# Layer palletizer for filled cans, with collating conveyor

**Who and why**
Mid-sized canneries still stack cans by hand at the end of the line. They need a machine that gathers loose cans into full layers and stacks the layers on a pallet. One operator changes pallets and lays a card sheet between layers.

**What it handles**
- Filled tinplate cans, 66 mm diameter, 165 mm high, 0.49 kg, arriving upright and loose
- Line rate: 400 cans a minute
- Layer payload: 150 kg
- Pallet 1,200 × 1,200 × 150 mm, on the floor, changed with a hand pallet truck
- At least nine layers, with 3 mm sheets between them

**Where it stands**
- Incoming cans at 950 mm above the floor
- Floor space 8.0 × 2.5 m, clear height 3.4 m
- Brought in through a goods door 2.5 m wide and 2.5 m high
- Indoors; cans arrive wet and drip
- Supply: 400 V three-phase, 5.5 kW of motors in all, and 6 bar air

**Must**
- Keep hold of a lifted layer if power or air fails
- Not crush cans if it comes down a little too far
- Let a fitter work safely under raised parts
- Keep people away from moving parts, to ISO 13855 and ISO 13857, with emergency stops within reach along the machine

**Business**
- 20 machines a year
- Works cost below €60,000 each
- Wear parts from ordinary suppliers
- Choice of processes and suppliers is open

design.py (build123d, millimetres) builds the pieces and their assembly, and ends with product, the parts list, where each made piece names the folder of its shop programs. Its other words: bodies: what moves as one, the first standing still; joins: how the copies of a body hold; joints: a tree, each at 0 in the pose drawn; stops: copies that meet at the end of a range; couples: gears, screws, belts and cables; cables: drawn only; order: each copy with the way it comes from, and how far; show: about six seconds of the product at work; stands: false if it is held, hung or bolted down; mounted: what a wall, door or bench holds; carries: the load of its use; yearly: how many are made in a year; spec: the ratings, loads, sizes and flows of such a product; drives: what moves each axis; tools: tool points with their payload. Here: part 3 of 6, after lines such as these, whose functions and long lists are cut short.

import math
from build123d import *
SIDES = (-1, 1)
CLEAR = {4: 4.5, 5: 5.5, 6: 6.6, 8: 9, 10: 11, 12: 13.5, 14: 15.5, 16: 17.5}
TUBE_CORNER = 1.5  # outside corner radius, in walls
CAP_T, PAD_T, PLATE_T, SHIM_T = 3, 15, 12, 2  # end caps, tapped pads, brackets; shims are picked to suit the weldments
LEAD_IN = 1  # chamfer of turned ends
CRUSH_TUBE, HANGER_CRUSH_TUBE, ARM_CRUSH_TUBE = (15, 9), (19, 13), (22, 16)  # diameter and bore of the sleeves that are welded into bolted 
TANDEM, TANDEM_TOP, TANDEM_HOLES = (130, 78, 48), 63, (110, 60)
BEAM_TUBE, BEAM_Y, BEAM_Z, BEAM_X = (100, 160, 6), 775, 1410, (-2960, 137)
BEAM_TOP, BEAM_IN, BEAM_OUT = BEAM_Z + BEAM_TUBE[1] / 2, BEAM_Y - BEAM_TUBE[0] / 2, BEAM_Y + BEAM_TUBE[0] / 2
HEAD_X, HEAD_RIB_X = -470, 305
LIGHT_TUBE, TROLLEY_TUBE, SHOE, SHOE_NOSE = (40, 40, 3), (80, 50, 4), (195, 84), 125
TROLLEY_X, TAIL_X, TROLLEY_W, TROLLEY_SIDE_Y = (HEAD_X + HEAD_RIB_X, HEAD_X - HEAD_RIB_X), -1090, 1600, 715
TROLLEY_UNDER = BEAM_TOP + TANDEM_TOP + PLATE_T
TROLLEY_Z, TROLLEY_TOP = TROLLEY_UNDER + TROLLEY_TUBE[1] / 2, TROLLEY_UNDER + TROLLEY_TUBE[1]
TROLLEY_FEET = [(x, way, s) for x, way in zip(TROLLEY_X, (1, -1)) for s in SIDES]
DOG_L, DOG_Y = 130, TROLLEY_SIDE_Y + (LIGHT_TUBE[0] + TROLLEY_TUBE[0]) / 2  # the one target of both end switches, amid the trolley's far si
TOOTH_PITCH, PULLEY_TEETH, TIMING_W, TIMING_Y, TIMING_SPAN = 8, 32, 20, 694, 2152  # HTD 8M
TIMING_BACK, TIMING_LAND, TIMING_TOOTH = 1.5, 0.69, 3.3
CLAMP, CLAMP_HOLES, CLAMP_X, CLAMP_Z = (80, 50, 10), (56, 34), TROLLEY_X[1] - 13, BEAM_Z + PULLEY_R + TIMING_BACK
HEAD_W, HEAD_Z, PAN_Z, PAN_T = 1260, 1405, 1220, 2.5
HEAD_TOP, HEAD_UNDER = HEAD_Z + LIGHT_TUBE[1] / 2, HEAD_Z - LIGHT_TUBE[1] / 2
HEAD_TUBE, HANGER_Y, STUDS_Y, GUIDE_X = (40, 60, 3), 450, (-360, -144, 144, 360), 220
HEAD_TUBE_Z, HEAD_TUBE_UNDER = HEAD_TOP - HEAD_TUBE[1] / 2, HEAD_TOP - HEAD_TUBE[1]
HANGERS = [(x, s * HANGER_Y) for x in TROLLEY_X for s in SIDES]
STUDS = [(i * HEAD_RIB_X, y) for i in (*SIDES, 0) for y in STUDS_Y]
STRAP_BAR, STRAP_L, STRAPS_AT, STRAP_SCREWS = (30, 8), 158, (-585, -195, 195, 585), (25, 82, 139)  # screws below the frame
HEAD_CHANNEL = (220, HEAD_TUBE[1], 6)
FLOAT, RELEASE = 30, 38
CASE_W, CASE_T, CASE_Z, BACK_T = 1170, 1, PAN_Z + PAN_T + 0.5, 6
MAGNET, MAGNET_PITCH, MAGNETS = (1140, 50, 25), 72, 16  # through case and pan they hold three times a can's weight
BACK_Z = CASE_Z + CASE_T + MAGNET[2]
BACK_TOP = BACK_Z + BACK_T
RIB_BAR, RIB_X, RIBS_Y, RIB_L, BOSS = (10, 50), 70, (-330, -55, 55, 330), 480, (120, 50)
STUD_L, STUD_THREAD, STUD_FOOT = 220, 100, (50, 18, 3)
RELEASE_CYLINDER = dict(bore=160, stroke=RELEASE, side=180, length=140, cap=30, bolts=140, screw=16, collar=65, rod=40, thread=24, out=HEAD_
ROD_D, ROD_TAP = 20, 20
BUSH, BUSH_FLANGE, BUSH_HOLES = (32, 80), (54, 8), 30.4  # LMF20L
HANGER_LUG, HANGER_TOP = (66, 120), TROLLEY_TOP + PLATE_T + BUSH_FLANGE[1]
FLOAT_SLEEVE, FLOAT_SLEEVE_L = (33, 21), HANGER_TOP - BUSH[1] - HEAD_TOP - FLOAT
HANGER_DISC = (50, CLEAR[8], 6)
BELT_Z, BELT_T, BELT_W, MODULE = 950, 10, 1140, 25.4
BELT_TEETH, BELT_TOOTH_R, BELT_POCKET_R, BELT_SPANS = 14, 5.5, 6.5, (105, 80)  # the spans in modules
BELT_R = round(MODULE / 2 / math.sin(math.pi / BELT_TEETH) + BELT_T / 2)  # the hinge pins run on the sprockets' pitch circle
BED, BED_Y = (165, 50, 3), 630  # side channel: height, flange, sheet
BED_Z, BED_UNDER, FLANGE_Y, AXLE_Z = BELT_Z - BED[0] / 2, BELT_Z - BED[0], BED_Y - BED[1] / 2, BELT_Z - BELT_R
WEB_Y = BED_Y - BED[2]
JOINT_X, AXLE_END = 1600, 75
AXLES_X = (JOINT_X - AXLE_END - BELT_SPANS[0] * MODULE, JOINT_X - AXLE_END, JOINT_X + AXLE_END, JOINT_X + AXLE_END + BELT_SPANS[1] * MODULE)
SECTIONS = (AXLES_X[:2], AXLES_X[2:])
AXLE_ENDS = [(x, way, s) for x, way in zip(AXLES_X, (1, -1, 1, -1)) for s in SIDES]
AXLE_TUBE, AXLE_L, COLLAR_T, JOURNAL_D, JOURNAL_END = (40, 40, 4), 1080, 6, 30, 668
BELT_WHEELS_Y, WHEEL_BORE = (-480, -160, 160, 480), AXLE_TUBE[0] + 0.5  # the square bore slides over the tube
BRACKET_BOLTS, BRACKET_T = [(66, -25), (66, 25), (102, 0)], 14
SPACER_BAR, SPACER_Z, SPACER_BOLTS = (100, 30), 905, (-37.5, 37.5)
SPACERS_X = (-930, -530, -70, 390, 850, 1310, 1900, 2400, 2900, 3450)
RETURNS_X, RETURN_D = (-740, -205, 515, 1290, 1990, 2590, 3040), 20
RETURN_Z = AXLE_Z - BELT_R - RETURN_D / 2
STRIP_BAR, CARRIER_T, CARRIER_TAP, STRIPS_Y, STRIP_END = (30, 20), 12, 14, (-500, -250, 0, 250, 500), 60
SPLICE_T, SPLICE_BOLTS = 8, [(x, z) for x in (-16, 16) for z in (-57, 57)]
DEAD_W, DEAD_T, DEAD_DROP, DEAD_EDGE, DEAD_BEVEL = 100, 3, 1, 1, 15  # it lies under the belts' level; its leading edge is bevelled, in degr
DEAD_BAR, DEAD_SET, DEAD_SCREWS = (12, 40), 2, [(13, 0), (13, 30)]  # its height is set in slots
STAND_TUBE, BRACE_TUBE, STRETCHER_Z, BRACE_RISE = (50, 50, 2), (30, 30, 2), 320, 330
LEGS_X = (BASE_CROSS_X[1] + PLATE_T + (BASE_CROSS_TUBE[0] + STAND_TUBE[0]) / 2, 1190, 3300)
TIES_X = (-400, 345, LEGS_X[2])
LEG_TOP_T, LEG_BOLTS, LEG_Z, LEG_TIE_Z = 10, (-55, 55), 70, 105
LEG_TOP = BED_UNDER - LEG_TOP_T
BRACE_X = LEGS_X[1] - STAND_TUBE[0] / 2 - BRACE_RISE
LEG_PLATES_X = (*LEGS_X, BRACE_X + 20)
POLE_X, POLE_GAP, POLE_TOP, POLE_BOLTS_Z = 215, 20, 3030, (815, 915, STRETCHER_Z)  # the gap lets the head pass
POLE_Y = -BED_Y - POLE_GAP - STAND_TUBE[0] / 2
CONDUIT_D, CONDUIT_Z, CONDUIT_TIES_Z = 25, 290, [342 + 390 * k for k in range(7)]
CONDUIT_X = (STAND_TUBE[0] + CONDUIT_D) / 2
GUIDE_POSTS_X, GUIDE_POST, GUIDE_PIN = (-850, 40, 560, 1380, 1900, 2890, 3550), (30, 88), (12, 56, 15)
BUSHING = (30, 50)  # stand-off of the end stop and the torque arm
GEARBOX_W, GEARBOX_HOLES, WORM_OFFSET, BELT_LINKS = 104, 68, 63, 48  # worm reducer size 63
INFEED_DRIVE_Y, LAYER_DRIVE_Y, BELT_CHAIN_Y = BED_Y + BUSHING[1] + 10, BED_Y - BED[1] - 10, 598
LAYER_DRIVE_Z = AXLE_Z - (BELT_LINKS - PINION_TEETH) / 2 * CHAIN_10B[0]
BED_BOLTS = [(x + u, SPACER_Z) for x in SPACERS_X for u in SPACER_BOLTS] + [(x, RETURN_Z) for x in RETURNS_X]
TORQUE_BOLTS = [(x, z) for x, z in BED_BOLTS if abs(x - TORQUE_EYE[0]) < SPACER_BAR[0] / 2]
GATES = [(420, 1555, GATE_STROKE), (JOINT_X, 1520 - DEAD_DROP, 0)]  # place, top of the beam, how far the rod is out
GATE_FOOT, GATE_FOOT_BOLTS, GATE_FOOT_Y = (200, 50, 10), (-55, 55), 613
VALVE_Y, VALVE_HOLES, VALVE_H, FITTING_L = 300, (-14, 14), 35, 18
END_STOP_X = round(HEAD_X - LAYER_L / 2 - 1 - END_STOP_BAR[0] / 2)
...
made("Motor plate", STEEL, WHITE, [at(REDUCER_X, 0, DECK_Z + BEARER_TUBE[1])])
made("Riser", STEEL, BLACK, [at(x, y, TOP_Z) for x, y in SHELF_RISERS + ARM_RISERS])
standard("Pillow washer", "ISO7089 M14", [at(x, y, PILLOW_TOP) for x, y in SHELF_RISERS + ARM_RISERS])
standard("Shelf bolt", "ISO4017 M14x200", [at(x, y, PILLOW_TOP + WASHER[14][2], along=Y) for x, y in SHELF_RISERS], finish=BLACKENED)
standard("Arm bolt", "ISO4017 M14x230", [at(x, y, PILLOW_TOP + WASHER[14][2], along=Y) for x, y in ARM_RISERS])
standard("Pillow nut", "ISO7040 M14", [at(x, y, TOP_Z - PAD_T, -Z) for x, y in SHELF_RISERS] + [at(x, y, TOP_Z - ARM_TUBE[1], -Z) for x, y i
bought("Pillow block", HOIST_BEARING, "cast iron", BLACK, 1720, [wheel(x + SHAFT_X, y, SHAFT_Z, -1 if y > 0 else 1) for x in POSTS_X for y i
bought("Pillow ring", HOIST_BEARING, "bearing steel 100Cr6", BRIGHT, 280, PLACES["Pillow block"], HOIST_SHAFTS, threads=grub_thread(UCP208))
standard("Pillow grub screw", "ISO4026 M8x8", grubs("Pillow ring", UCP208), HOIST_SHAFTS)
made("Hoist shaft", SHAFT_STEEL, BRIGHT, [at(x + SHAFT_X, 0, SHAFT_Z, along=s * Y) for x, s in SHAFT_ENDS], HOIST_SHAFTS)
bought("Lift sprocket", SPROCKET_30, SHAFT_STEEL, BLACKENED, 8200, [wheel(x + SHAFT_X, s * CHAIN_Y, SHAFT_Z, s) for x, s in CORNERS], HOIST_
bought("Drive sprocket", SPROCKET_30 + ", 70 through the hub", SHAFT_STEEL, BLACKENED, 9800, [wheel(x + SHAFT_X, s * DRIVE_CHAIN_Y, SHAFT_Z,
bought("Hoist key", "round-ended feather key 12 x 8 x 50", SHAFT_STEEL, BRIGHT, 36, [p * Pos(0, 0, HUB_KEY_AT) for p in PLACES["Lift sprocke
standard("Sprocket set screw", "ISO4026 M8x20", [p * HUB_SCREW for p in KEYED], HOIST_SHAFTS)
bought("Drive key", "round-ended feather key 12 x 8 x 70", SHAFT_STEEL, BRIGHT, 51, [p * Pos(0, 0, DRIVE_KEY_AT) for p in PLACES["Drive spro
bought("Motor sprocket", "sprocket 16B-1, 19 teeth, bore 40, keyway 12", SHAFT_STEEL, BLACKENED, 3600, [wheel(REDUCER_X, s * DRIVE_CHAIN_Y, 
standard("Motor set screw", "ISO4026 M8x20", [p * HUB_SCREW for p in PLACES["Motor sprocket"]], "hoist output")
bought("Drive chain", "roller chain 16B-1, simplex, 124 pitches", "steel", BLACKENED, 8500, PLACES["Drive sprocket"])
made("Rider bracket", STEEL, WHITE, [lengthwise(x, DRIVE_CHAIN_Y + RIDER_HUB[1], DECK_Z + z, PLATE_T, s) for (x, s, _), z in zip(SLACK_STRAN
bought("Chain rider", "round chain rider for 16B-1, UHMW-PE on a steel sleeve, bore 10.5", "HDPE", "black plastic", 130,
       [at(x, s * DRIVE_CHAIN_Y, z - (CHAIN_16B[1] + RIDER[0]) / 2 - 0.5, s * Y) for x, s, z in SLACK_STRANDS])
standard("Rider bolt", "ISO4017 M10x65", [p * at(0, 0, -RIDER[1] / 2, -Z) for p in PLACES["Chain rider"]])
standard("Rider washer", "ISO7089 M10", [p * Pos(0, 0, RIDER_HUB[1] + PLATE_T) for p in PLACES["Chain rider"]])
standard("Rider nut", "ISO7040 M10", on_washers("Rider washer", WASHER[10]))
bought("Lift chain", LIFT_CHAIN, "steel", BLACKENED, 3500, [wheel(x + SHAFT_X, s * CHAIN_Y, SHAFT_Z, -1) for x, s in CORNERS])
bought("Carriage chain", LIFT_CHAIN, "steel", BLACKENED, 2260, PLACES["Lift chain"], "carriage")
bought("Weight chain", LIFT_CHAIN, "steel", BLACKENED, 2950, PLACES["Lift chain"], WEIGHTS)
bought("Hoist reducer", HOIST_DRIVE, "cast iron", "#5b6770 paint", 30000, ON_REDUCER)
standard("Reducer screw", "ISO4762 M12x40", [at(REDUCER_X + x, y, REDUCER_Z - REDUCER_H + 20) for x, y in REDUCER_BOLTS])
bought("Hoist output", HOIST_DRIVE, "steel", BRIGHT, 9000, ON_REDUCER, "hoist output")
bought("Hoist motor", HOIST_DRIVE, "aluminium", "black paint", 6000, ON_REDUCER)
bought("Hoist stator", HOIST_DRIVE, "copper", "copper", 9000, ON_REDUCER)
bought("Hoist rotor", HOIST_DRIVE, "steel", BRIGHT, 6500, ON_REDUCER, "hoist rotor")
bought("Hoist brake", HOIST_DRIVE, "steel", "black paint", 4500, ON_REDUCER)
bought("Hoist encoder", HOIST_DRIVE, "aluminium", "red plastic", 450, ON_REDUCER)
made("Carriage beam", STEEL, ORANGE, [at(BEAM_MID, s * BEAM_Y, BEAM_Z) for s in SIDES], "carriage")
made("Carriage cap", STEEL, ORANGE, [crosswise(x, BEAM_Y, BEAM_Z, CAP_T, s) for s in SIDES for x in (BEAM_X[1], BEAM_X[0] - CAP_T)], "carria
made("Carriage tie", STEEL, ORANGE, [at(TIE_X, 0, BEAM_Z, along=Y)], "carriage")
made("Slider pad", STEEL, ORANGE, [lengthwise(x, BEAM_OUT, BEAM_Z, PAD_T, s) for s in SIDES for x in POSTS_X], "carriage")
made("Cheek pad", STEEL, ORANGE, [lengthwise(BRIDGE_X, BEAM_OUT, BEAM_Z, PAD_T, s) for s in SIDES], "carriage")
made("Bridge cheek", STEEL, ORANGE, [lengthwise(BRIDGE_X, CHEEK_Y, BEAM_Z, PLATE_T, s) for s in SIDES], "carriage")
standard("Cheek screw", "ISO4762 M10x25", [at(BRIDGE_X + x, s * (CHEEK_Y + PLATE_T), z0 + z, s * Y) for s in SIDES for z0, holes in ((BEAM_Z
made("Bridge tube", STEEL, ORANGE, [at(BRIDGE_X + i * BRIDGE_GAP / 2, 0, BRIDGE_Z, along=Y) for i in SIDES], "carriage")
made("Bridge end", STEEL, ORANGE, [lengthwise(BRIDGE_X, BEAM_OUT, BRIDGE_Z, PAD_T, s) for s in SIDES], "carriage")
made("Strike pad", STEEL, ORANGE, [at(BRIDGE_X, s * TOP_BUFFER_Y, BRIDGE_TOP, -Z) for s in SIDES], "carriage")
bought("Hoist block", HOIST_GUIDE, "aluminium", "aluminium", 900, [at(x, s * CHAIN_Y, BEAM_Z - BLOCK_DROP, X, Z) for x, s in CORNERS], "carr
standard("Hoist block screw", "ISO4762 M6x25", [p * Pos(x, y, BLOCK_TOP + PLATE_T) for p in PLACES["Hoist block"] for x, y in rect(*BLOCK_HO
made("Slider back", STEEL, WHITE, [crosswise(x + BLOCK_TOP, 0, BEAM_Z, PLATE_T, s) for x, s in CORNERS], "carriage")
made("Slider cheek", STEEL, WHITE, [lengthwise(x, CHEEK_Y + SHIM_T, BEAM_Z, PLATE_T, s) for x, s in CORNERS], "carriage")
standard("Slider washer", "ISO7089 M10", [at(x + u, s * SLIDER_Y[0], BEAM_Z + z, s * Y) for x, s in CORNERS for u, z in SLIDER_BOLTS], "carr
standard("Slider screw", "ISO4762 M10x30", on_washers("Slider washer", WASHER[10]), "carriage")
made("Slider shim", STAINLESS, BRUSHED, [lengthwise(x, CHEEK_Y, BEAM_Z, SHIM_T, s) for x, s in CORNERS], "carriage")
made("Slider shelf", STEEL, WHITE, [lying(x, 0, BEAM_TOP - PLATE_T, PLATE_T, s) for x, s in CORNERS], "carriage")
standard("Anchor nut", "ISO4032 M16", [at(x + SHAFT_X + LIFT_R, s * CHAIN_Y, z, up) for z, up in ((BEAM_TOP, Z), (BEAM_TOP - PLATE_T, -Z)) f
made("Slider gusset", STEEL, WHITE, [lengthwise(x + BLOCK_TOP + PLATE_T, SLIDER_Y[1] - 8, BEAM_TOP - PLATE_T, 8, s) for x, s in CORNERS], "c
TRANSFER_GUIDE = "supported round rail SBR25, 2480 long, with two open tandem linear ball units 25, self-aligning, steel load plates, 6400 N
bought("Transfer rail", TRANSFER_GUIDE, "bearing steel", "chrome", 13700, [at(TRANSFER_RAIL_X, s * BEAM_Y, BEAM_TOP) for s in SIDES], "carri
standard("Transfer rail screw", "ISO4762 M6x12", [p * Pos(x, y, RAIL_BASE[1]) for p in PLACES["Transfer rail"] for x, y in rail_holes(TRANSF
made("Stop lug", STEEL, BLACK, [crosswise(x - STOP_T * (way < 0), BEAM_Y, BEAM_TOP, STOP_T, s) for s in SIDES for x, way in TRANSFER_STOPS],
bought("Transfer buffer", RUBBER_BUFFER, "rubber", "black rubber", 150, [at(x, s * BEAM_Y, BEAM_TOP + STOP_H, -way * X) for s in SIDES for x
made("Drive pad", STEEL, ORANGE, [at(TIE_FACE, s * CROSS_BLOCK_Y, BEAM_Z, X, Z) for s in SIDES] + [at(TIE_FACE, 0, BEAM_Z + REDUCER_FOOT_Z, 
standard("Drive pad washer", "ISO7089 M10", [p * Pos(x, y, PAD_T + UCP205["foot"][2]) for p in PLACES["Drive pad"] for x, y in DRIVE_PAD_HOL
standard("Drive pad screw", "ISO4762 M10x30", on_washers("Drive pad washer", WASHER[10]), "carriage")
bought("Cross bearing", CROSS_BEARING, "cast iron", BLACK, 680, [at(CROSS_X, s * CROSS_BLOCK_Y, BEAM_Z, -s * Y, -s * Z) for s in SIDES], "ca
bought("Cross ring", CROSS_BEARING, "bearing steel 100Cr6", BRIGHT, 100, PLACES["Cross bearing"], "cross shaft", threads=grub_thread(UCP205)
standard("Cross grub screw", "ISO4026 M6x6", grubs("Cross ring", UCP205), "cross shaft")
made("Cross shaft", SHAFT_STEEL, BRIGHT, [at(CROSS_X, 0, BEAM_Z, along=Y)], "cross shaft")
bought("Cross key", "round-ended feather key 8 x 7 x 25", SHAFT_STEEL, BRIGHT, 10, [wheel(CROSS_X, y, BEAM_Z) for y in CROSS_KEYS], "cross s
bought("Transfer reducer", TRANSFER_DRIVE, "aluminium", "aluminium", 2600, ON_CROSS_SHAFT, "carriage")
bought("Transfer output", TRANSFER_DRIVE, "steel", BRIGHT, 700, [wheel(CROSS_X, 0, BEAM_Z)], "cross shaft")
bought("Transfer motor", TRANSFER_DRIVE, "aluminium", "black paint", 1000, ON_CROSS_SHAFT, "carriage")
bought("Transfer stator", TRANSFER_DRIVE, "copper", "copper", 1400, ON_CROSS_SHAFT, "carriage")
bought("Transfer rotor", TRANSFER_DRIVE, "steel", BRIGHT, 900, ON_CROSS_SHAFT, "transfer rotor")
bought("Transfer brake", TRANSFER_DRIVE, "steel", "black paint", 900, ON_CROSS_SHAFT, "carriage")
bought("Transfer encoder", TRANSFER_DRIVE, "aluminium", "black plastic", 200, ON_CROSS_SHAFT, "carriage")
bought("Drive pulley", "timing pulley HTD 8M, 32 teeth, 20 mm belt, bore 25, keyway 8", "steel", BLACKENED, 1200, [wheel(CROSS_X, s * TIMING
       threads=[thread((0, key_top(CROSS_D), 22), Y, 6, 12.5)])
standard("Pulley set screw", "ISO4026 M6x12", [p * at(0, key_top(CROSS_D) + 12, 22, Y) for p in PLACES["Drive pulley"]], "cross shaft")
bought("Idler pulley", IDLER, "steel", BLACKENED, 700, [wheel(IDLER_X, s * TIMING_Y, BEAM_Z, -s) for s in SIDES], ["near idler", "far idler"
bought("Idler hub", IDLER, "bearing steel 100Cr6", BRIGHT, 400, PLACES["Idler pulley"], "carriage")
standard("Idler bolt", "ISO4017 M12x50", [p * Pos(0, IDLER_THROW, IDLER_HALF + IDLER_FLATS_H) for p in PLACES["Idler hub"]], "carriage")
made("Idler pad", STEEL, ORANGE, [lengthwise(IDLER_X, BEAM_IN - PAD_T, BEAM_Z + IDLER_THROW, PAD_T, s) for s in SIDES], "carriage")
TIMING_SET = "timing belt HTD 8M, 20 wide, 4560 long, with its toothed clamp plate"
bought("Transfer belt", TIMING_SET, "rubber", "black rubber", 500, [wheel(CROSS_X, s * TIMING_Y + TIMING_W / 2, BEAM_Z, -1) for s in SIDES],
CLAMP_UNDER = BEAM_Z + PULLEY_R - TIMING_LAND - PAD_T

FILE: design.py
def make_belt_clamp():
    x, y = CLAMP[0] / 2, CLAMP[1] / 2
    grooves = [block(u - 2.3, u + 2.3, -y, y, PAD_T - TIMING_TOOTH - 0.2, PAD_T) for u in range(TOOTH_PITCH // 2 - int(x), int(x), TOOTH_PITCH)]
    return unit([block(-x, x, -y, y, 0, PAD_T)], grooves + [rod((u, v, 0), Z, CLEAR[6], PAD_T) for u, v in rect(*CLAMP_HOLES)])


bought("Belt clamp", TIMING_SET, "aluminium", "aluminium", 135, [at(CLAMP_X, s * TIMING_Y, CLAMP_UNDER) for s in SIDES], "trolley")
standard("Clamp screw", "ISO4762 M6x25", [p * at(x, y, 0, -Z) for p in PLACES["Belt clamp"] for x, y in rect(*CLAMP_HOLES)], "trolley")


# Trolley: each cross tube stands on two ball units and carries two of the head's bushes on its centre line

def make_transfer_block():
    return ball_block(TANDEM, TANDEM_TOP, TANDEM_HOLES, 8)


bought("Transfer block", TRANSFER_GUIDE, "aluminium", "aluminium", 1200, [at(x, s * BEAM_Y, BEAM_TOP, along=way * X) for x, way, s in TROLLEY_FEET], "trolley", threads=block_threads(TANDEM_TOP, TANDEM_HOLES, 8))
standard("Transfer block screw", "ISO4762 M8x25", [p * Pos(x, y, TANDEM_TOP + PLATE_T) for p in PLACES["Transfer block"] for x, y in rect(*TANDEM_HOLES)], "trolley")


def make_trolley_shoe():
    """Its nose meets the buffer."""
    length, w = SHOE
    return plate(span(SHOE_NOSE - length, SHOE_NOSE, -w / 2, w / 2), PLATE_T, sized(rect(*TANDEM_HOLES), CLEAR[8]), corner=3)


made("Trolley shoe", STEEL, ORANGE, [p * Pos(0, 0, TANDEM_TOP) for p in PLACES["Transfer block"]], "trolley")


def make_trolley_cross_tube():
    h = TROLLEY_TUBE[1]
    return bar(TROLLEY_W, TROLLEY_TUBE, [rod((s * HANGER_Y, 0, h / 2), -Z, BUSH[0] + 2, h) for s in SIDES])


made("Trolley cross tube", STEEL, ORANGE, [at(x, 0, TROLLEY_Z, along=Y) for x in TROLLEY_X], "trolley")


def make_trolley_tail_tube():
    return bar(2 * TROLLEY_SIDE_Y + LIGHT_TUBE[0], LIGHT_TUBE)


made("Trolley tail tube", STEEL, ORANGE, [at(TAIL_X, 0, TROLLEY_Z, along=Y)], "trolley")


def vented(length, tube):
    """A tube that is welded shut at both ends."""
    return bar(length, tube, [rod((0, 0, 0), -Z, 4.5, tube[1])])


def make_trolley_long_side():
    return vented(2 * HEAD_RIB_X - TROLLEY_TUBE[0], LIGHT_TUBE)


made("Trolley long side", STEEL, ORANGE, [at(HEAD_X, s * TROLLEY_SIDE_Y, TROLLEY_Z) for s in SIDES], "trolley")

SHORT_SIDE_X = (TAIL_X + LIGHT_TUBE[0] / 2, TROLLEY_X[1] - TROLLEY_TUBE[0] / 2)


def make_trolley_short_side():
    return vented(SHORT_SIDE_X[1] - SHORT_SIDE_X[0], LIGHT_TUBE)


made("Trolley short side", STEEL, ORANGE, [at(sum(SHORT_SIDE_X) / 2, s * TROLLEY_SIDE_Y, TROLLEY_Z) for s in SIDES], "trolley")


def make_clamp_hanger():  # it widens to the cross tube's side walls, which take the belt's pull
    h, mid, half = TROLLEY_UNDER - CLAMP_Z - CLAMP[2], TROLLEY_X[1] - CLAMP_X, TROLLEY_TUBE[0] / 2
    return plate([(-18, 0), (18, 0), (mid + half, h), (mid - half, h)], 10)


made("Clamp hanger", STEEL, ORANGE, [lengthwise(CLAMP_X, TIMING_Y - 5, CLAMP_Z + CLAMP[2], 10, s) for s in SIDES], "trolley")


def make_clamp_foot():
    return plate(rect(*CLAMP[:2]), CLAMP[2], sized(rect(*CLAMP_HOLES), 6), corner=3)


made("Clamp foot", STEEL, ORANGE, [at(CLAMP_X, s * TIMING_Y, CLAMP_Z) for s in SIDES], "trolley")


def make_switch_dog():
    return bar(DOG_L, TROLLEY_TUBE)


made("Switch dog", STEEL, ORANGE, [at(HEAD_X, DOG_Y, TROLLEY_Z)], "trolley")


def make_hanger_lug():
    return plate(rect(*HANGER_LUG), PLATE_T, [(0, 0, BUSH[0] + 0.5), *sized(BUSH_SCREWS, 5)], corner=3)


made("Hanger lug", STEEL, ORANGE, [at(x, y, TROLLEY_TOP) for x, y in HANGERS], "trolley")

BALL_BUSH = "linear ball bush 20 x 32 x 80, long, flanged"


def make_hanger_bush():
    return ball_bush()


bought("Hanger bush", BALL_BUSH, "bearing steel", "ground steel", 300, [p * Pos(0, 0, PLATE_T) for p in PLACES["Hanger lug"]], "trolley")
standard("Hanger bush screw", "ISO4762 M5x12", bush_screws("Hanger bush"), "trolley")


# Head: it hangs on four rods, and can rise when the pan meets the lids

def make_hanger_rod():
    return guide_rod(HANGER_TOP - HEAD_TOP, SIDES)


made("Hanger rod", ROD_STEEL, "ground steel", [upright(x, y, (HANGER_TOP + HEAD_TOP) / 2) for x, y in HANGERS], "head")


def make_float_sleeve():
    with BuildPart() as piece:
        add(sleeve(*FLOAT_SLEEVE, FLOAT_SLEEVE_L))
        add(rod((0, 0, FLOAT_SLEEVE_L / 2), X, 6, FLOAT_SLEEVE[0]), mode=CUT)
    return piece.part


made("Float sleeve", ALUMINIUM, "aluminium", [at(x, y, HEAD_TOP) for x, y in HANGERS], "head")
standard("Sleeve set screw", "ISO4026 M6x6", [p * at(ROD_D / 2 + 6, 0, FLOAT_SLEEVE_L / 2, X) for p in PLACES["Float sleeve"]], "head")


def make_hanger_disc():
    """The upper ones carry the head on the bushes; the lower ones bridge the sleeves' wide bores."""
    return sleeve(*HANGER_DISC)


made("Hanger disc", STAINLESS, BRUSHED, [at(x, y, z, up) for z, up in ((HANGER_TOP, Z), (HEAD_TUBE_UNDER, -Z)) for x, y in HANGERS], "head")
standard("Disc screw", "ISO4762 M8x20", on_washers("Hanger disc", HANGER_DISC)[:4], "head")
standard("Hanger screw", "ISO4762 M8x80", on_washers("Hanger disc", HANGER_DISC)[4:], "head")

HEAD_EDGE, HEAD_INSIDE = (HEAD_W - LIGHT_TUBE[0]) / 2, HEAD_W - 2 * LIGHT_TUBE[0]


def make_head_end_tube():
    return bar(HEAD_W, LIGHT_TUBE)


made("Head end tube", STEEL, ORANGE, [at(HEAD_X + i * HEAD_EDGE, 0, HEAD_Z, along=Y) for i in SIDES], "head")


def make_head_side_tube():
    return vented(HEAD_INSIDE, LIGHT_TUBE)


made("Head side tube", STEEL, ORANGE, [at(HEAD_X, s * HEAD_EDGE, HEAD_Z) for s in SIDES], "head")


def make_head_cross_tube():
    h = HEAD_TUBE[1]
    holes = [(y, CRUSH_TUBE[0]) for y in STUDS_Y] + [(s * HANGER_Y, HANGER_CRUSH_TUBE[0]) for s in SIDES]
    return bar(HEAD_INSIDE, HEAD_TUBE, [rod((y, 0, h / 2), -Z, d, h) for y, d in holes])


made("Head cross tube", STEEL, ORANGE, [at(HEAD_X + i * HEAD_RIB_X, 0, HEAD_TUBE_Z, along=Y) for i in SIDES], "head")

HALF_TUBE_Y = (HEAD_INSIDE + HEAD_CHANNEL[0]) / 4


def make_head_half_tube():  # it carries the middle row of studs
    h = HEAD_TUBE[1]
    return bar((HEAD_INSIDE - HEAD_CHANNEL[0]) / 2, HEAD_TUBE, [rod((y - HALF_TUBE_Y, 0, h / 2), -Z, CRUSH_TUBE[0], h) for y in STUDS_Y if y > 0])


made("Head half tube", STEEL, ORANGE, [at(HEAD_X, s * HALF_TUBE_Y, HEAD_TUBE_Z, along=s * Y) for s in SIDES], "head")


def make_head_sleeve():
    return sleeve(*CRUSH_TUBE, HEAD_TUBE[1])


made("Head sleeve", STEEL, ORANGE, [at(HEAD_X + x, y, HEAD_TUBE_UNDER) for x, y in STUDS], "head")


def make_hanger_sleeve():
    """Its wide bore lets the rod find its bush before the screw is tightened."""
    return sleeve(*HANGER_CRUSH_TUBE, HEAD_TUBE[1])


made("Hanger sleeve", STEEL, ORANGE, [at(x, y, HEAD_TUBE_UNDER) for x, y in HANGERS[::-1]], "head")

HEAD_VALVE_X = 145


def make_head_bridge():
    t = HEAD_CHANNEL[2]
    cuts = cylinder_seat(RELEASE_CYLINDER, t) + bush_seat(-GUIDE_X, 0, t) + bush_seat(GUIDE_X, 0, t) + [rod((HEAD_VALVE_X + x, 0, 0), Z, 4, t) for x in VALVE_HOLES]
    return channel(2 * HEAD_RIB_X - LIGHT_TUBE[0], HEAD_CHANNEL, cuts)


made("Head bridge", STEEL, ORANGE, [at(HEAD_X, 0, HEAD_TOP, -Z)], "head")


def make_pan_strap():
    return bar(STRAP_L, STRAP_BAR, [rod((STRAP_L / 2 - z, 0, STRAP_BAR[1] / 2), -Z, 6, STRAP_BAR[1]) for z in STRAP_SCREWS])


made("Pan strap", STEEL, ORANGE, [at(HEAD_X, 0, HEAD_UNDER - STRAP_L / 2, out, Z) * Pos(0, u, HEAD_W / 2 - PAN_T - STRAP_BAR[1] / 2) for out in (-X, X, -Y, Y) for u in STRAPS_AT], "head")
standard("Pan screw", "ISO7380 M6x10", [p * Pos(STRAP_L / 2 - z, 0, STRAP_BAR[1] / 2 + PAN_T) for p in PLACES["Pan strap"] for z in STRAP_SCREWS], "head", finish=BLACKENED)


def make_stripper_pan():
    """Only its sides are painted; the face that meets the lids is masked."""
    h = HEAD_UNDER - PAN_Z
    holes = [rod((-HEAD_W / 2, y, h - z), X, 7, HEAD_W) for y in STRAPS_AT for z in STRAP_SCREWS]
    return tray(HEAD_W, HEAD_W - 2 * (PAN_T + STRAP_BAR[1] + 0.5), PAN_T, h - 1, 40, holes)


made("Stripper pan", STAINLESS, "#e6e8ee paint", [at(HEAD_X, 0, PAN_Z)], "head")


def make_head_skirt():
    return plate(span(-HEAD_W / 2, HEAD_W / 2, PAN_Z + 3 - HEAD_UNDER, -1), PAN_T, [(x, -z, 7) for x in STRAPS_AT for z in STRAP_SCREWS], corner=3)


made("Head skirt", STAINLESS, BRUSHED, [lengthwise(HEAD_X, HEAD_W / 2 - PAN_T, HEAD_UNDER, PAN_T, s) for s in SIDES], "head")


def make_pan_stud():
    """It ties the pan's middle to the frame while the magnets are pulled off; its foot lies between two rows of them."""
    return unit([plate(rect(*STUD_FOOT[:2]), STUD_FOOT[2], corner=4), rod((0, 0, 0), Z, 8, STUD_L)])


bought("Pan stud", "weld stud M8 x 220 on a foot 50 x 18 x 3, stainless", STAINLESS, BRUSHED, 105, [at(HEAD_X + x, y, PAN_Z + PAN_T) for x, y in STUDS], "head", threads=[thread((0, 0, STUD_L), -Z, 8, STUD_THREAD, True)])
standard("Stud nut", "ISO4032 M8", [at(HEAD_X + x, y, z, up) for z, up in ((HEAD_TUBE_UNDER, -Z), (HEAD_TOP, Z)) for x, y in STUDS], "head")

RELEASE_UNIT = "tie-rod air cylinder 160 x 38, rod end M24 x 2, magnetic piston with two reed switches, 11300 N at 6 bar"


def make_release_cylinder():
    return cylinder_body(RELEASE_CYLINDER)


bought("Release cylinder", RELEASE_UNIT, "aluminium", "aluminium", 4200, [at(HEAD_X, 0, HEAD_TOP, along=-X)], "head", threads=cylinder_threads(RELEASE_CYLINDER))
standard("Release screw", "ISO4762 M16x25", [at(HEAD_X + x, y, HEAD_TOP - HEAD_CHANNEL[2], -Z) for x, y in rect(RELEASE_CYLINDER["bolts"], RELEASE_CYLINDER["bolts"])], "head")


def make_release_cap():
    return rear_cap(RELEASE_CYLINDER)


bought("Release cap", RELEASE_UNIT, "aluminium", "aluminium", 2600, PLACES["Release cylinder"], "head")

def make_release_rod():
    return cylinder_rod(RELEASE_CYLINDER)


bought("Release rod", RELEASE_UNIT, "steel", "chrome", 5200, [at(HEAD_X, 0, HEAD_TOP - RELEASE)], "magnet", threads=rod_thread(RELEASE_CYLINDER))
# With the piston right down the rod is turned until the case just clears the pan, and is locked
standard("Release nut", "ISO4035 M24x2", [at(HEAD_X, 0, BACK_TOP + BOSS[1])], "magnet")

VALVE = "solenoid valve 5/2 G1/4, 24 V 3 W, spring return, with push-in fittings, throttles and a plug that takes two switch leads"


def make_head_valve():
    return valve()


bought("Head valve", VALVE, "aluminium", "aluminium", 330, [at(HEAD_X + HEAD_VALVE_X, 0, HEAD_TOP)], "head")
standard("Head valve screw", "ISO4762 M4x40", [at(HEAD_X + HEAD_VALVE_X + x, 0, HEAD_TOP + VALVE_H) for x in VALVE_HOLES], "head")


def make_magnet_bush():
    return ball_bush()


bought("Magnet bush", BALL_BUSH, "bearing steel", "ground steel", 300, [at(HEAD_X + i * GUIDE_X, 0, HEAD_TOP) for i in SIDES], "head")
standard("Magnet bush screw", "ISO4762 M5x8", bush_screws("Magnet bush"), "head")


# Magnet: ferrite bars of alternating poles, bonded between a steel back and a stainless case

def make_magnet_back():
    return plate(rect(CASE_W - 6, CASE_W - 6), BACK_T, sized(STUDS, 22) + [(i * GUIDE_X, 0, CLEAR[8]) for i in SIDES], corner=5)


made("Magnet back", STEEL, GREY, [at(HEAD_X, 0, BACK_Z)], "magnet")


def make_long_rib():
    return bar(2 * (RIB_X + RIB_L), RIB_BAR)


made("Long rib", STEEL, GREY, [at(HEAD_X + i * RIB_X, 0, BACK_TOP + RIB_BAR[1] / 2, along=Y) for i in SIDES], "magnet")


def make_short_rib():
    return bar(RIB_L, RIB_BAR)


made("Short rib", STEEL, GREY, [at(HEAD_X + i * (RIB_X + (RIB_BAR[0] + RIB_L) / 2), y, BACK_TOP + RIB_BAR[1] / 2) for i in SIDES for y in RIBS_Y], "magnet")

RIB_GAP = 2 * RIB_X - RIB_BAR[0]


def make_tie_rib():
    return bar(RIB_GAP, RIB_BAR)


made("Tie rib", STEEL, GREY, [at(HEAD_X, y, BACK_TOP + RIB_BAR[1] / 2) for y in (RIBS_Y[0], RIBS_Y[-1])], "magnet")


def make_magnet_boss():
    """It is welded in between the long ribs, in line with the inner short ribs, and so hands the cylinder's pull to all of them."""
    return bar(RIB_GAP, BOSS, [rod((0, 0, -BOSS[1] / 2), Z, RELEASE_CYLINDER["thread"], BOSS[1])])


made("Magnet boss", STEEL, GREY, [at(HEAD_X, 0, BACK_TOP + BOSS[1] / 2)], "magnet")

MAGNET_ROD_L = 200


def make_magnet_rod():
    return guide_rod(MAGNET_ROD_L, (-1,))


made("Magnet rod", ROD_STEEL, "ground steel", [upright(HEAD_X + i * GUIDE_X, 0, BACK_TOP + MAGNET_ROD_L / 2) for i in SIDES], "magnet")
standard("Magnet rod screw", "ISO4762 M8x20", [at(HEAD_X + i * GUIDE_X, 0, BACK_Z, -Z) for i in SIDES], "magnet")


def make_magnet_bar():
    return bar(MAGNET[0], MAGNET[1:])


bought("Magnet bar", "row of ferrite block magnets Y35, 1140 x 50 x 25", "ferrite", "dark grey plastic", 7000, [at(HEAD_X, (k - (MAGNETS - 1) / 2) * MAGNET_PITCH, BACK_Z - MAGNET[2] / 2) for k in range(MAGNETS)], "magnet")


def make_magnet_case():
    window = plate(rect(STUD_FOOT[0] + 4, MAGNET_PITCH - MAGNET[1]), CASE_T, corner=5)
    return tray(CASE_W, CASE_W, CASE_T, BACK_TOP - CASE_Z, BACK_TOP - CASE_Z, [Pos(x, y) * window for x, y in STUDS])


made("Magnet case", STAINLESS, BRUSHED, [at(HEAD_X, 0, CASE_Z)], "magnet")


# Conveyor stand and pole

def leg(cuts=()):
    return bar(LEG_TOP - LEG_Z, STAND_TUBE, cuts)


def make_tied_leg():
    """The inner legs are bolted to the base, which keeps the belt in line with the head."""
    return leg([rod((LEG_TIE_Z - (LEG_TOP + LEG_Z) / 2, 0, STAND_TUBE[1] / 2), -Z, CRUSH_TUBE[0], STAND_TUBE[1])])


made("Tied leg", STAINLESS, BRUSHED, [upright(LEGS_X[0], s * FLANGE_Y, (LEG_TOP + LEG_Z) / 2) for s in SIDES])
standard("Leg tie bolt", "ISO4017 M8x60", [at(LEGS_X[0] + STAND_TUBE[0] / 2, s * FLANGE_Y, LEG_TIE_Z, X) for s in SIDES])


def make_stand_leg():
    return leg()


made("Stand leg", STAINLESS, BRUSHED, [upright(x, s * FLANGE_Y, (LEG_TOP + LEG_Z) / 2) for x in LEGS_X[1:] for s in SIDES])


def make_stretcher():
    w = STAND_TUBE[0]
    return bar(LEGS_X[1] - LEGS_X[0] - w, STAND_TUBE, [rod((POLE_X - sum(LEGS_X[:2]) / 2, w / 2, 0), -Y, CRUSH_TUBE[0], w), rod((-2 * w, 0, 0), -Z, 4.5, w)])  # pole bolt, vent


made("Stretcher", STAINLESS, BRUSHED, [at(sum(LEGS_X[:2]) / 2, s * FLANGE_Y, STRETCHER_Z) for s in SIDES])


def make_stand_tie():
    return vented(2 * FLANGE_Y - STAND_TUBE[0], STAND_TUBE)


made("Stand tie", STAINLESS, BRUSHED, [at(x, 0, STRETCHER_Z, along=Y) for x in TIES_X])


def make_stand_spine():
    return vented(TIES_X[1] - TIES_X[0] - STAND_TUBE[0], STAND_TUBE)


made("Stand spine", STAINLESS, BRUSHED, [at(sum(TIES_X[:2]) / 2, 0, STRETCHER_Z)])

BRACE_L = BRACE_RISE * math.sqrt(2)


def make_stand_brace():
    with BuildPart() as piece:
        add(vented(BRACE_L + 2 * BRACE_TUBE[0], BRACE_TUBE))
        for end in SIDES:  # mitres
            split(bisect_by=Plane((end * BRACE_L / 2, 0, 0), z_dir=(-end, 1, 0)))
    return piece.part


made("Stand brace", STAINLESS, BRUSHED, [at(BRACE_X + BRACE_RISE / 2, s * FLANGE_Y, LEG_TOP - BRACE_RISE / 2, Y, X - Z) for s in SIDES])


def make_leg_plate():
    return plate(rect(140, STAND_TUBE[0]), LEG_TOP_T, [(x, 0, 8) for x in LEG_BOLTS], corner=3)


made("Leg plate", STAINLESS, BRUSHED, [at(x, s * FLANGE_Y, LEG_TOP) for x in LEG_PLATES_X for s in SIDES])
standard("Leg bolt", "ISO4017 M8x12", [p * Pos(x, 0, LEG_TOP_T + BED[2]) for p in PLACES["Leg plate"] for x in LEG_BOLTS])

FEET = [(x, s * FLANGE_Y) for x in LEGS_X for s in SIDES] + [(POLE_X, POLE_Y)]


def make_leg_sole():
    return plate(rect(*STAND_TUBE[:2]), PLATE_T, [(0, 0, 16)], corner=3)


made("Leg sole", STAINLESS, BRUSHED, [at(x, y, LEG_Z - PLATE_T) for x, y in FEET])


def make_levelling_foot():
    return unit([rod((0, 0, 0), Z, 80, 6), Solid.make_cone(28, 14, 22, Plane.XY.offset(6)), hexagon(24, 28, 37), rod((0, 0, 37), Z, 16, 60)])


bought("Levelling foot", "levelling foot M16 x 60, base 80, 800 kg", "PA6", "black plastic", 190, [at(x, y, 0) for x, y in FEET], threads=[thread((0, 0, 37), Z, 16, 60, True)])
standard("Foot nut", "ISO4032 M16", [at(x, y, LEG_Z - PLATE_T, -Z) for x, y in FEET])

POLE_Z = (POLE_TOP + LEG_Z) / 2


def make_pole():
    w = STAND_TUBE[0]
    return bar(POLE_TOP - LEG_Z, STAND_TUBE, [rod((z - POLE_Z, w / 2, 0), -Y, CRUSH_TUBE[0], w) for z in POLE_BOLTS_Z])


made("Pole", STAINLESS, BRUSHED, [upright(POLE_X, POLE_Y, POLE_Z)])
POLE_SEATS = [at(POLE_X, POLE_Y - STAND_TUBE[0] / 2, z, -Y) for z in POLE_BOLTS_Z]
STRETCHER_SEATS = [at(POLE_X, s * FLANGE_Y + STAND_TUBE[0] / 2, STRETCHER_Z, Y) for s in SIDES]
standard("Pole bolt", "ISO4017 M8x90", POLE_SEATS[:2])
standard("Pole tie bolt", "ISO4017 M8x140", POLE_SEATS[2:])
standard("Pole nut", "ISO7040 M8", [at(POLE_X, -WEB_Y, z, Y) for z in POLE_BOLTS_Z[:2]] + STRETCHER_SEATS[:1])


def make_pole_spacer():
    return sleeve(BUSHING[0], CLEAR[8], POLE_GAP, lead=LEAD_IN)


made("Pole spacer", STAINLESS, BRUSHED, [at(POLE_X, -BED_Y, z, -Y) for z in POLE_BOLTS_Z])


def make_leg_sleeve():
    return sleeve(*CRUSH_TUBE, STAND_TUBE[0])


made("Leg sleeve", STAINLESS, BRUSHED, [p * Pos(0, 0, -STAND_TUBE[0]) for p in PLACES["Leg tie bolt"] + STRETCHER_SEATS + POLE_SEATS])


def make_conduit():
    return sleeve(CONDUIT_D, CONDUIT_D - 4, POLE_TOP - CONDUIT_Z)


bought("Conduit", "PVC conduit 25", "PVC", "white plastic", 550, [at(POLE_X + CONDUIT_X, POLE_Y, CONDUIT_Z)])


def make_conduit_tie():
    half, r = STAND_TUBE[0] / 2, CONDUIT_D / 2
    touch = Vector(r, 0).rotate(Axis.Z, 180 - 2 * math.degrees(math.atan(half / r))) + (CONDUIT_X, 0)
    with BuildSketch() as loop:
        Polygon((-half, -half), (half, -half), (touch.X, -touch.Y), (touch.X, touch.Y), (half, half), (-half, half), align=None)
        with Locations((CONDUIT_X, 0)):
            Circle(r)
    with BuildPart() as piece:
        with BuildSketch():
            add(loop.sketch)
            offset(amount=1.3)
            add(loop.sketch, mode=CUT)
        extrude(amount=7.6)
    return piece.part


bought("Conduit tie", "cable tie 7.6 x 300", "PA6", "black plastic", 3, [at(POLE_X, POLE_Y, z) for z in CONDUIT_TIES_Z], flexible=True)


# Conveyor bed

def bed_side(section, s):
    head, tail = section
    mid, length = (head + tail) / 2, tail - head + 2 * AXLE_END - 2
    web = [(x, AXLE_Z, 36) for x in section] + [(x + way * u, AXLE_Z + v, CLEAR[10]) for x, way in zip(section, (1, -1)) for u, v in BRACKET_BOLTS]
    bolts = BED_BOLTS + [(JOINT_X + u, BED_Z + v) for u, v in SPLICE_BOLTS] + [(POLE_X, z) for z in POLE_BOLTS_Z if s < 0]
    web += [(x + u, BED_Z + v, 4) for x, side in BED_STATIONS if side == s for u, v in rect(*STATION_HOLES)]
    top = [(x, FLANGE_Y) for x in (*GUIDE_POSTS_X, END_STOP_X)] + [(gate[0] + u, GATE_FOOT_Y) for gate in GATES for u in GATE_FOOT_BOLTS]
    under = [(x + u, FLANGE_Y) for x in LEG_PLATES_X for u in LEG_BOLTS]
    cuts = [rod((x - mid, s * (z - BED_Z), 0), Z, d, BED[2]) for x, z, d in web + sized(bolts, CLEAR[8]) if abs(x - mid) < length / 2]
    cuts += [rod((x - mid, 0, BED_Y - y), way * s * Y, CLEAR[8], BED[0]) for way, holes in ((1, top), (-1, under)) for x, y in holes if abs(x - mid) < length / 2]
    if section == SECTIONS[1]:  # the dead plate's screws
        cuts += [slot(JOINT_X + u - mid, s * v, CLEAR[8] + 2 * DEAD_SET, CLEAR[8], BED[2]) for u, v in DEAD_SCREWS]
    elif s > 0:  # the drive chain's window
        cuts.append(rounded(block(head - mid - 65, head - mid + 65, -BED[0], 0, BED_Y - BELT_CHAIN_Y - 12, BED_Y - BELT_CHAIN_Y + 12), Axis.Y, 3))
    return channel(length, BED, cuts)


BED_PLACES = [at(sum(section) / 2, s * BED_Y, BED_Z, -s * Y) for section in SECTIONS for s in SIDES]


def make_near_layer_side():
    return bed_side(SECTIONS[0], -1)


made("Near layer side", STAINLESS, BRUSHED, BED_PLACES[0:1])


def make_far_layer_side():
    return bed_side(SECTIONS[0], 1)


made("Far layer side", STAINLESS, BRUSHED, BED_PLACES[1:2])


def make_near_infeed_side():
    return bed_side(SECTIONS[1], -1)


made("Near infeed side", STAINLESS, BRUSHED, BED_PLACES[2:3])


def make_far_infeed_side():
    return bed_side(SECTIONS[1], 1)


made("Far infeed side", STAINLESS, BRUSHED, BED_PLACES[3:4])


def make_bed_spacer():
    h = SPACER_BAR[1]
    return bar(2 * WEB_Y, SPACER_BAR, [tapped((s * WEB_Y, u, 0), -s * X, 8, 20) for s in SIDES for u in SPACER_BOLTS] + [rod((y, 0, h / 2), -Z, CLEAR[6], h) for y in STRIPS_Y])


made("Bed spacer", ALUMINIUM, "aluminium", [at(x, 0, SPACER_Z, along=Y) for x in SPACERS_X])


def make_return_rod():
    return bar(2 * WEB_Y, RETURN_D, [tapped((s * WEB_Y, 0, 0), -s * X, 8, 20) for s in SIDES])


made("Return rod", STAINLESS, BRUSHED, [at(x, 0, RETURN_Z, along=Y) for x in RETURNS_X])
standard("Bed bolt", "ISO4017 M8x20", [at(x, s * BED_Y, z, s * Y) for s in SIDES for x, z in BED_BOLTS if s < 0 or (x, z) not in TORQUE_BOLTS])

# The carriers are screwed to every spacer. Each slide is pegged to its carrier where the belt runs on, and grows along the rib from there
STRIP_LENGTHS, STRIP_Z = [round(tail - head - 2 * STRIP_END) for head, tail in SECTIONS], SPACER_Z + SPACER_BAR[1] / 2
WEAR_STRIPS = [f"wear strip 30 x 20, UHMW-PE slide on an aluminium carrier, {length} long" for length in STRIP_LENGTHS]

STRIP_TAPS = [[x - (head + tail) / 2 for x in SPACERS_X if head < x < tail] for head, tail in SECTIONS]


def carrier_rib(end):
    return [block(-end, end, -7, 7, CARRIER_T, CARRIER_T + 2), block(-end, end, -10, 10, CARRIER_T + 2, CARRIER_T + 4), rod((end - 30, 0, CARRIER_T), Z, 8, 6)]


def wear_strip(k):
    end, (w, h) = STRIP_LENGTHS[k] / 2, STRIP_BAR
    with BuildPart() as piece:
        add(block(-end, end, -w / 2, w / 2, CARRIER_T, h))
        chamfer(piece.edges().filter_by(Axis.Y).group_by(Axis.Z)[-1], 3)
        add(carrier_rib(end), mode=CUT)
    return piece.part


def strip_carrier(k):
    end, w = STRIP_LENGTHS[k] / 2, STRIP_BAR[0]
    return unit([block(-end, end, -w / 2, w / 2, 0, CARRIER_T), *carrier_rib(end)], [rod((x, 0, 0), Z, 6, CARRIER_TAP) for x in STRIP_TAPS[k]])


def make_layer_strip():
    return wear_strip(0)


bought("Layer strip", WEAR_STRIPS[0], "HDPE", "white plastic", 410, [at(sum(SECTIONS[0]) / 2, y, STRIP_Z) for y in STRIPS_Y])


def make_layer_carrier():
    return strip_carrier(0)


bought("Layer carrier", WEAR_STRIPS[0], "aluminium", "aluminium", 2940, PLACES["Layer strip"], threads=[thread((x, 0, 0), Z, 6, CARRIER_TAP) for x in STRIP_TAPS[0]])


def make_infeed_strip():
    return wear_strip(1)


bought("Infeed strip", WEAR_STRIPS[1], "HDPE", "white plastic", 310, [at(sum(SECTIONS[1]) / 2, y, STRIP_Z) for y in STRIPS_Y])


def make_infeed_carrier():
    return strip_carrier(1)


bought("Infeed carrier", WEAR_STRIPS[1], "aluminium", "aluminium", 2210, PLACES["Infeed strip"], threads=[thread((x, 0, 0), Z, 6, CARRIER_TAP) for x in STRIP_TAPS[1]])
standard("Strip screw", "ISO4762 M6x40", [at(x, y, SPACER_Z - SPACER_BAR[1] / 2, -Z) for x in SPACERS_X for y in STRIPS_Y])


def make_splice_plate():
    return plate(rect(80, 146), SPLICE_T, sized(SPLICE_BOLTS, 8), [(x, z, CLEAR[8] + 2 * DEAD_SET, CLEAR[8], 90) for x, z in DEAD_SCREWS], corner=3)


made("Splice plate", STAINLESS, BRUSHED, [lengthwise(JOINT_X, WEB_Y - SPLICE_T, BED_Z, SPLICE_T, s) for s in SIDES])
standard("Splice bolt", "ISO4017 M8x10", [at(JOINT_X + x, s * BED_Y, BED_Z + z, s * Y) for s in SIDES for x, z in SPLICE_BOLTS])

DEAD_Z, DEAD_EAR_Y = BELT_Z - DEAD_DROP - DEAD_T, WEB_Y - 2 * SPLICE_T


def make_dead_plate_ear():
    return plate(span(-14, 28, -15, 72), SPLICE_T, sized(DEAD_SCREWS, 8), corner=3)


made("Dead plate ear", STAINLESS, BRUSHED, [lengthwise(JOINT_X, DEAD_EAR_Y, BED_Z, SPLICE_T, s) for s in SIDES])
standard("Dead plate washer", "ISO7089 M8", [at(JOINT_X + x, s * BED_Y, BED_Z + z, s * Y) for s in SIDES for x, z in DEAD_SCREWS])
standard("Dead plate screw", "ISO7380 M8x20", on_washers("Dead plate washer", WASHER[8]))


def make_dead_plate_bar():
    return bar(2 * DEAD_EAR_Y, DEAD_BAR)


made("Dead plate bar", STAINLESS, BRUSHED, [at(JOINT_X, 0, DEAD_Z - DEAD_BAR[1] / 2, along=Y)])


def make_dead_plate():
    x, bevel = DEAD_W / 2, (DEAD_T - DEAD_EDGE) / math.tan(math.radians(DEAD_BEVEL))
    with BuildPart() as piece:
        with BuildSketch(Plane.XZ):
            Polygon((-x, 0), (x, 0), (x, DEAD_EDGE), (x - bevel, DEAD_T), (-x, DEAD_T), align=None)
        extrude(amount=BELT_W / 2, both=True)
    return piece.part


made("Dead plate", STAINLESS, BRUSHED, [at(JOINT_X, 0, DEAD_Z)])

AXLES = ["layer head", "layer tail", "infeed head", "infeed tail"]
CHAIN_KEY_Y, INFEED_KEY_Y, LAYER_KEY_Y = BELT_CHAIN_Y + 8, INFEED_DRIVE_Y + GEARBOX_W - 2, LAYER_DRIVE_Y - GEARBOX_W + 2
INFEED_END, STUB_Y = INFEED_KEY_Y + 22, (LAYER_KEY_Y - 22, CHAIN_KEY_Y + 22)
INFEED_MID = (INFEED_END - JOURNAL_END) / 2


def make_belt_axle():
    """The sprockets' square tube. One ground shaft runs through it from bearing to bearing, so that both journals are in line."""
    return bar(AXLE_L, AXLE_TUBE)


made("Belt axle", STAINLESS, BRUSHED, [at(x, 0, AXLE_Z, along=Y) for x in AXLES_X], AXLES)


def make_axle_collar():
    """It centres the tube on the shaft. It is welded to both in V-blocks; the outer seam is dressed flush, and the axle straightened to 0.2."""
    return plate(rect(*AXLE_TUBE[:2]), COLLAR_T, [(0, 0, JOURNAL_D + 0.1)], corner=TUBE_CORNER * AXLE_TUBE[2])


made("Axle collar", STAINLESS, BRUSHED, [at(x, s * AXLE_L / 2, AXLE_Z, s * Y) for x in AXLES_X for s in SIDES], AXLES)


def make_tail_shaft():
    return bar(2 * JOURNAL_END, JOURNAL_D)


made("Tail shaft", STAINLESS, BRUSHED, [at(x, 0, AXLE_Z, along=Y) for x in AXLES_X[1::2]], AXLES[1::2])


def make_layer_shaft():
    return bar(2 * JOURNAL_END, JOURNAL_D, [keyway(CHAIN_KEY_Y, JOURNAL_D)])


made("Layer shaft", STAINLESS, BRUSHED, [at(AXLES_X[0], 0, AXLE_Z, along=Y)], "layer head")


def make_infeed_shaft():
    return bar(JOURNAL_END + INFEED_END, JOURNAL_D, [keyway(INFEED_KEY_Y - INFEED_MID, JOURNAL_D)])


made("Infeed shaft", STAINLESS, BRUSHED, [at(AXLES_X[2], INFEED_MID, AXLE_Z, along=Y)], "infeed head")


def make_belt_wheel():
    with BuildPart() as piece:
        with BuildSketch():
            Circle(BELT_R - BELT_T - 0.05)
            with PolarLocations(BELT_R - BELT_T, BELT_TEETH):
                Circle(BELT_TOOTH_R)
            Rectangle(WHEEL_BORE, WHEEL_BORE, mode=CUT)
        extrude(amount=18, both=True)
        add(rod((0, 0, 0), Y, 6, BELT_R), mode=CUT)
    return piece.part


bought("Belt wheel", f"sprocket for modular belt 25.4, {BELT_TEETH} teeth, square bore {WHEEL_BORE} for a 40 shaft", "PA6", "white plastic", 300, [wheel(x, y, AXLE_Z) for x in AXLES_X for y in BELT_WHEELS_Y], AXLES,
       threads=[thread((0, WHEEL_BORE / 2, 0), Y, 6, 29)])
standard("Wheel set screw", "ISO4026 M6x25", [p * at(0, AXLE_TUBE[1] / 2 + 25, 0, Y) for p in PLACES["Belt wheel"]], AXLES)


def modular_belt(modules):
    # Each row has a pocket for the teeth, and its joints show on top; the return run's sag that tensions it is left out
    length, r = modules * MODULE, BELT_TEETH * MODULE / 2 / math.pi
    pockets = [loop_point(length, r, (k + 0.5) * MODULE, BELT_R - BELT_T - r) for k in range(2 * modules + BELT_TEETH)]
    with BuildPart() as piece:
        with BuildSketch():
            SlotCenterToCenter(length, 2 * BELT_R)
            SlotCenterToCenter(length, 2 * (BELT_R - BELT_T), mode=CUT)
            with Locations([(x - length / 2, y) for x, y in pockets]):
                Circle(BELT_POCKET_R, mode=CUT)
            with Locations((0, BELT_R)):
                with GridLocations(MODULE, 1, modules - 1, 1):
                    Rectangle(1.2, 3, mode=CUT)
        extrude(amount=BELT_W)
    return piece.part


def make_layer_belt():
    return modular_belt(BELT_SPANS[0])


bought("Layer belt", "modular plastic mat-top chain, pitch 25.4, 1140 wide, 5.7 m", "PP", "#5f7fbf plastic", 42000, [wheel(sum(SECTIONS[0]) / 2, -BELT_W / 2, AXLE_Z)])


def make_infeed_belt():
    return modular_belt(BELT_SPANS[1])


bought("Infeed belt", "modular plastic mat-top chain, pitch 25.4, 1140 wide, 4.4 m", "PP", "#5f7fbf plastic", 32600, [wheel(sum(SECTIONS[1]) / 2, -BELT_W / 2, AXLE_Z)])

BRACKET_BEARING = "three-bolt bracket bearing unit, white thermoplastic housing, stainless insert, shaft 30"
BRACKET_INSERT = dict(bore=JOURNAL_D, rim=44, ring=(2, 38), grub=6)


def make_bracket_bearing():
    with BuildPart() as piece:
        with BuildSketch() as tail:
            Polygon((0, -42), (80, -44), (138, 0), (80, 44), (0, 42), align=None)
            fillet(tail.vertices().sort_by(Axis.X)[2:], 16)
            with Locations(BRACKET_BOLTS):
                Circle(CLEAR[10] / 2, mode=CUT)
        extrude(amount=BRACKET_T)
        add(rod((0, 0, 0), Z, 100, 30))
        chamfer(piece.edges().sort_by(Axis.Z)[-1], 4)
        with Locations((0, 0, 30)):
            CounterBoreHole(BRACKET_INSERT["rim"] / 2 + 0.05, 35, 10)
    return piece.part


bought("Bracket bearing", BRACKET_BEARING, "PBT-GF30", "white plastic", 380, [at(x, s * BED_Y, AXLE_Z, s * Y, way * X) for x, way, s in AXLE_ENDS])
standard("Bracket bolt", "ISO4017 M10x30", [p * Pos(x, y, BRACKET_T) for p in PLACES["Bracket bearing"] for x, y in BRACKET_BOLTS])
standard("Bracket nut", "ISO7040 M10", [p * at(x, y, -BED[2], -Z) for p in PLACES["Bracket bearing"] for x, y in BRACKET_BOLTS])


def make_bracket_seal():
    return unit([rod((0, 0, 20), Z, 70, 4)], [rod((0, 0, 20), Z, BRACKET_INSERT["rim"] + 0.1, 4)])


bought("Bracket seal", BRACKET_BEARING, "steel", "dark grey paint", 50, PLACES["Bracket bearing"])


def make_bracket_ring():
    return inner_ring(BRACKET_INSERT)


bought("Bracket ring", BRACKET_BEARING, "stainless steel 420", BRIGHT, 200, [wheel(x, s * BED_Y, AXLE_Z, s) for x, _, s in AXLE_ENDS], AXLES, threads=grub_thread(BRACKET_INSERT))
standard("Bracket grub screw", "ISO4026 M6x6", grubs("Bracket ring", BRACKET_INSERT), AXLES)


# Belt drives

BELT_DRIVE = "three-phase motor 400 V 0.75 kW 1400 rpm with thermal protector, worm reducer size 63, 50:1, hollow shaft 30"
GEARBOX_BOLTS = rect(GEARBOX_HOLES, GEARBOX_HOLES)
BELT_OUTPUTS = ["layer drive", "infeed head"]


def make_belt_gearmotor():
    """The reducer's mounting face lies on z = 0; the motor, with cowl and terminal box, points along x."""
    mid = GEARBOX_W / 2
    reducer = rounded(block(-72, 72, -72, WORM_OFFSET + 40, 0, GEARBOX_W), Axis.Z, 14)
    motor = [rod((x, WORM_OFFSET, mid), X, d, length) for x, d, length in ((72, 90, 18), (90, 120, 15), (105, 145, 170), (275, 156, 75))]
    terminals = block(140, 230, WORM_OFFSET - 42, WORM_OFFSET + 42, mid, mid + 120)
    return unit([reducer, *motor, terminals], [rod((0, 0, 0), Z, 50.1, GEARBOX_W), rod((0, 0, mid - 16), Z, 112, 32), *[rod((x, y, 0), Z, 8, 16) for x, y in GEARBOX_BOLTS]])


bought("Belt gearmotor", BELT_DRIVE, "aluminium", "#8a97a3 paint", 15000, [at(AXLES_X[0], LAYER_DRIVE_Y, LAYER_DRIVE_Z, -Y, -Z), at(AXLES_X[2], INFEED_DRIVE_Y, AXLE_Z, Y)],
       threads=[thread((x, y, 0), Z, 8, 16) for x, y in GEARBOX_BOLTS])

standard("Gearmotor washer", "ISO7089 M8", [p * at(x, y, -10, -Z) for p in PLACES["Belt gearmotor"] for x, y in GEARBOX_BOLTS])
standard("Gearmotor bolt", "ISO4017 M8x25", on_washers("Gearmotor washer", WASHER[8]))
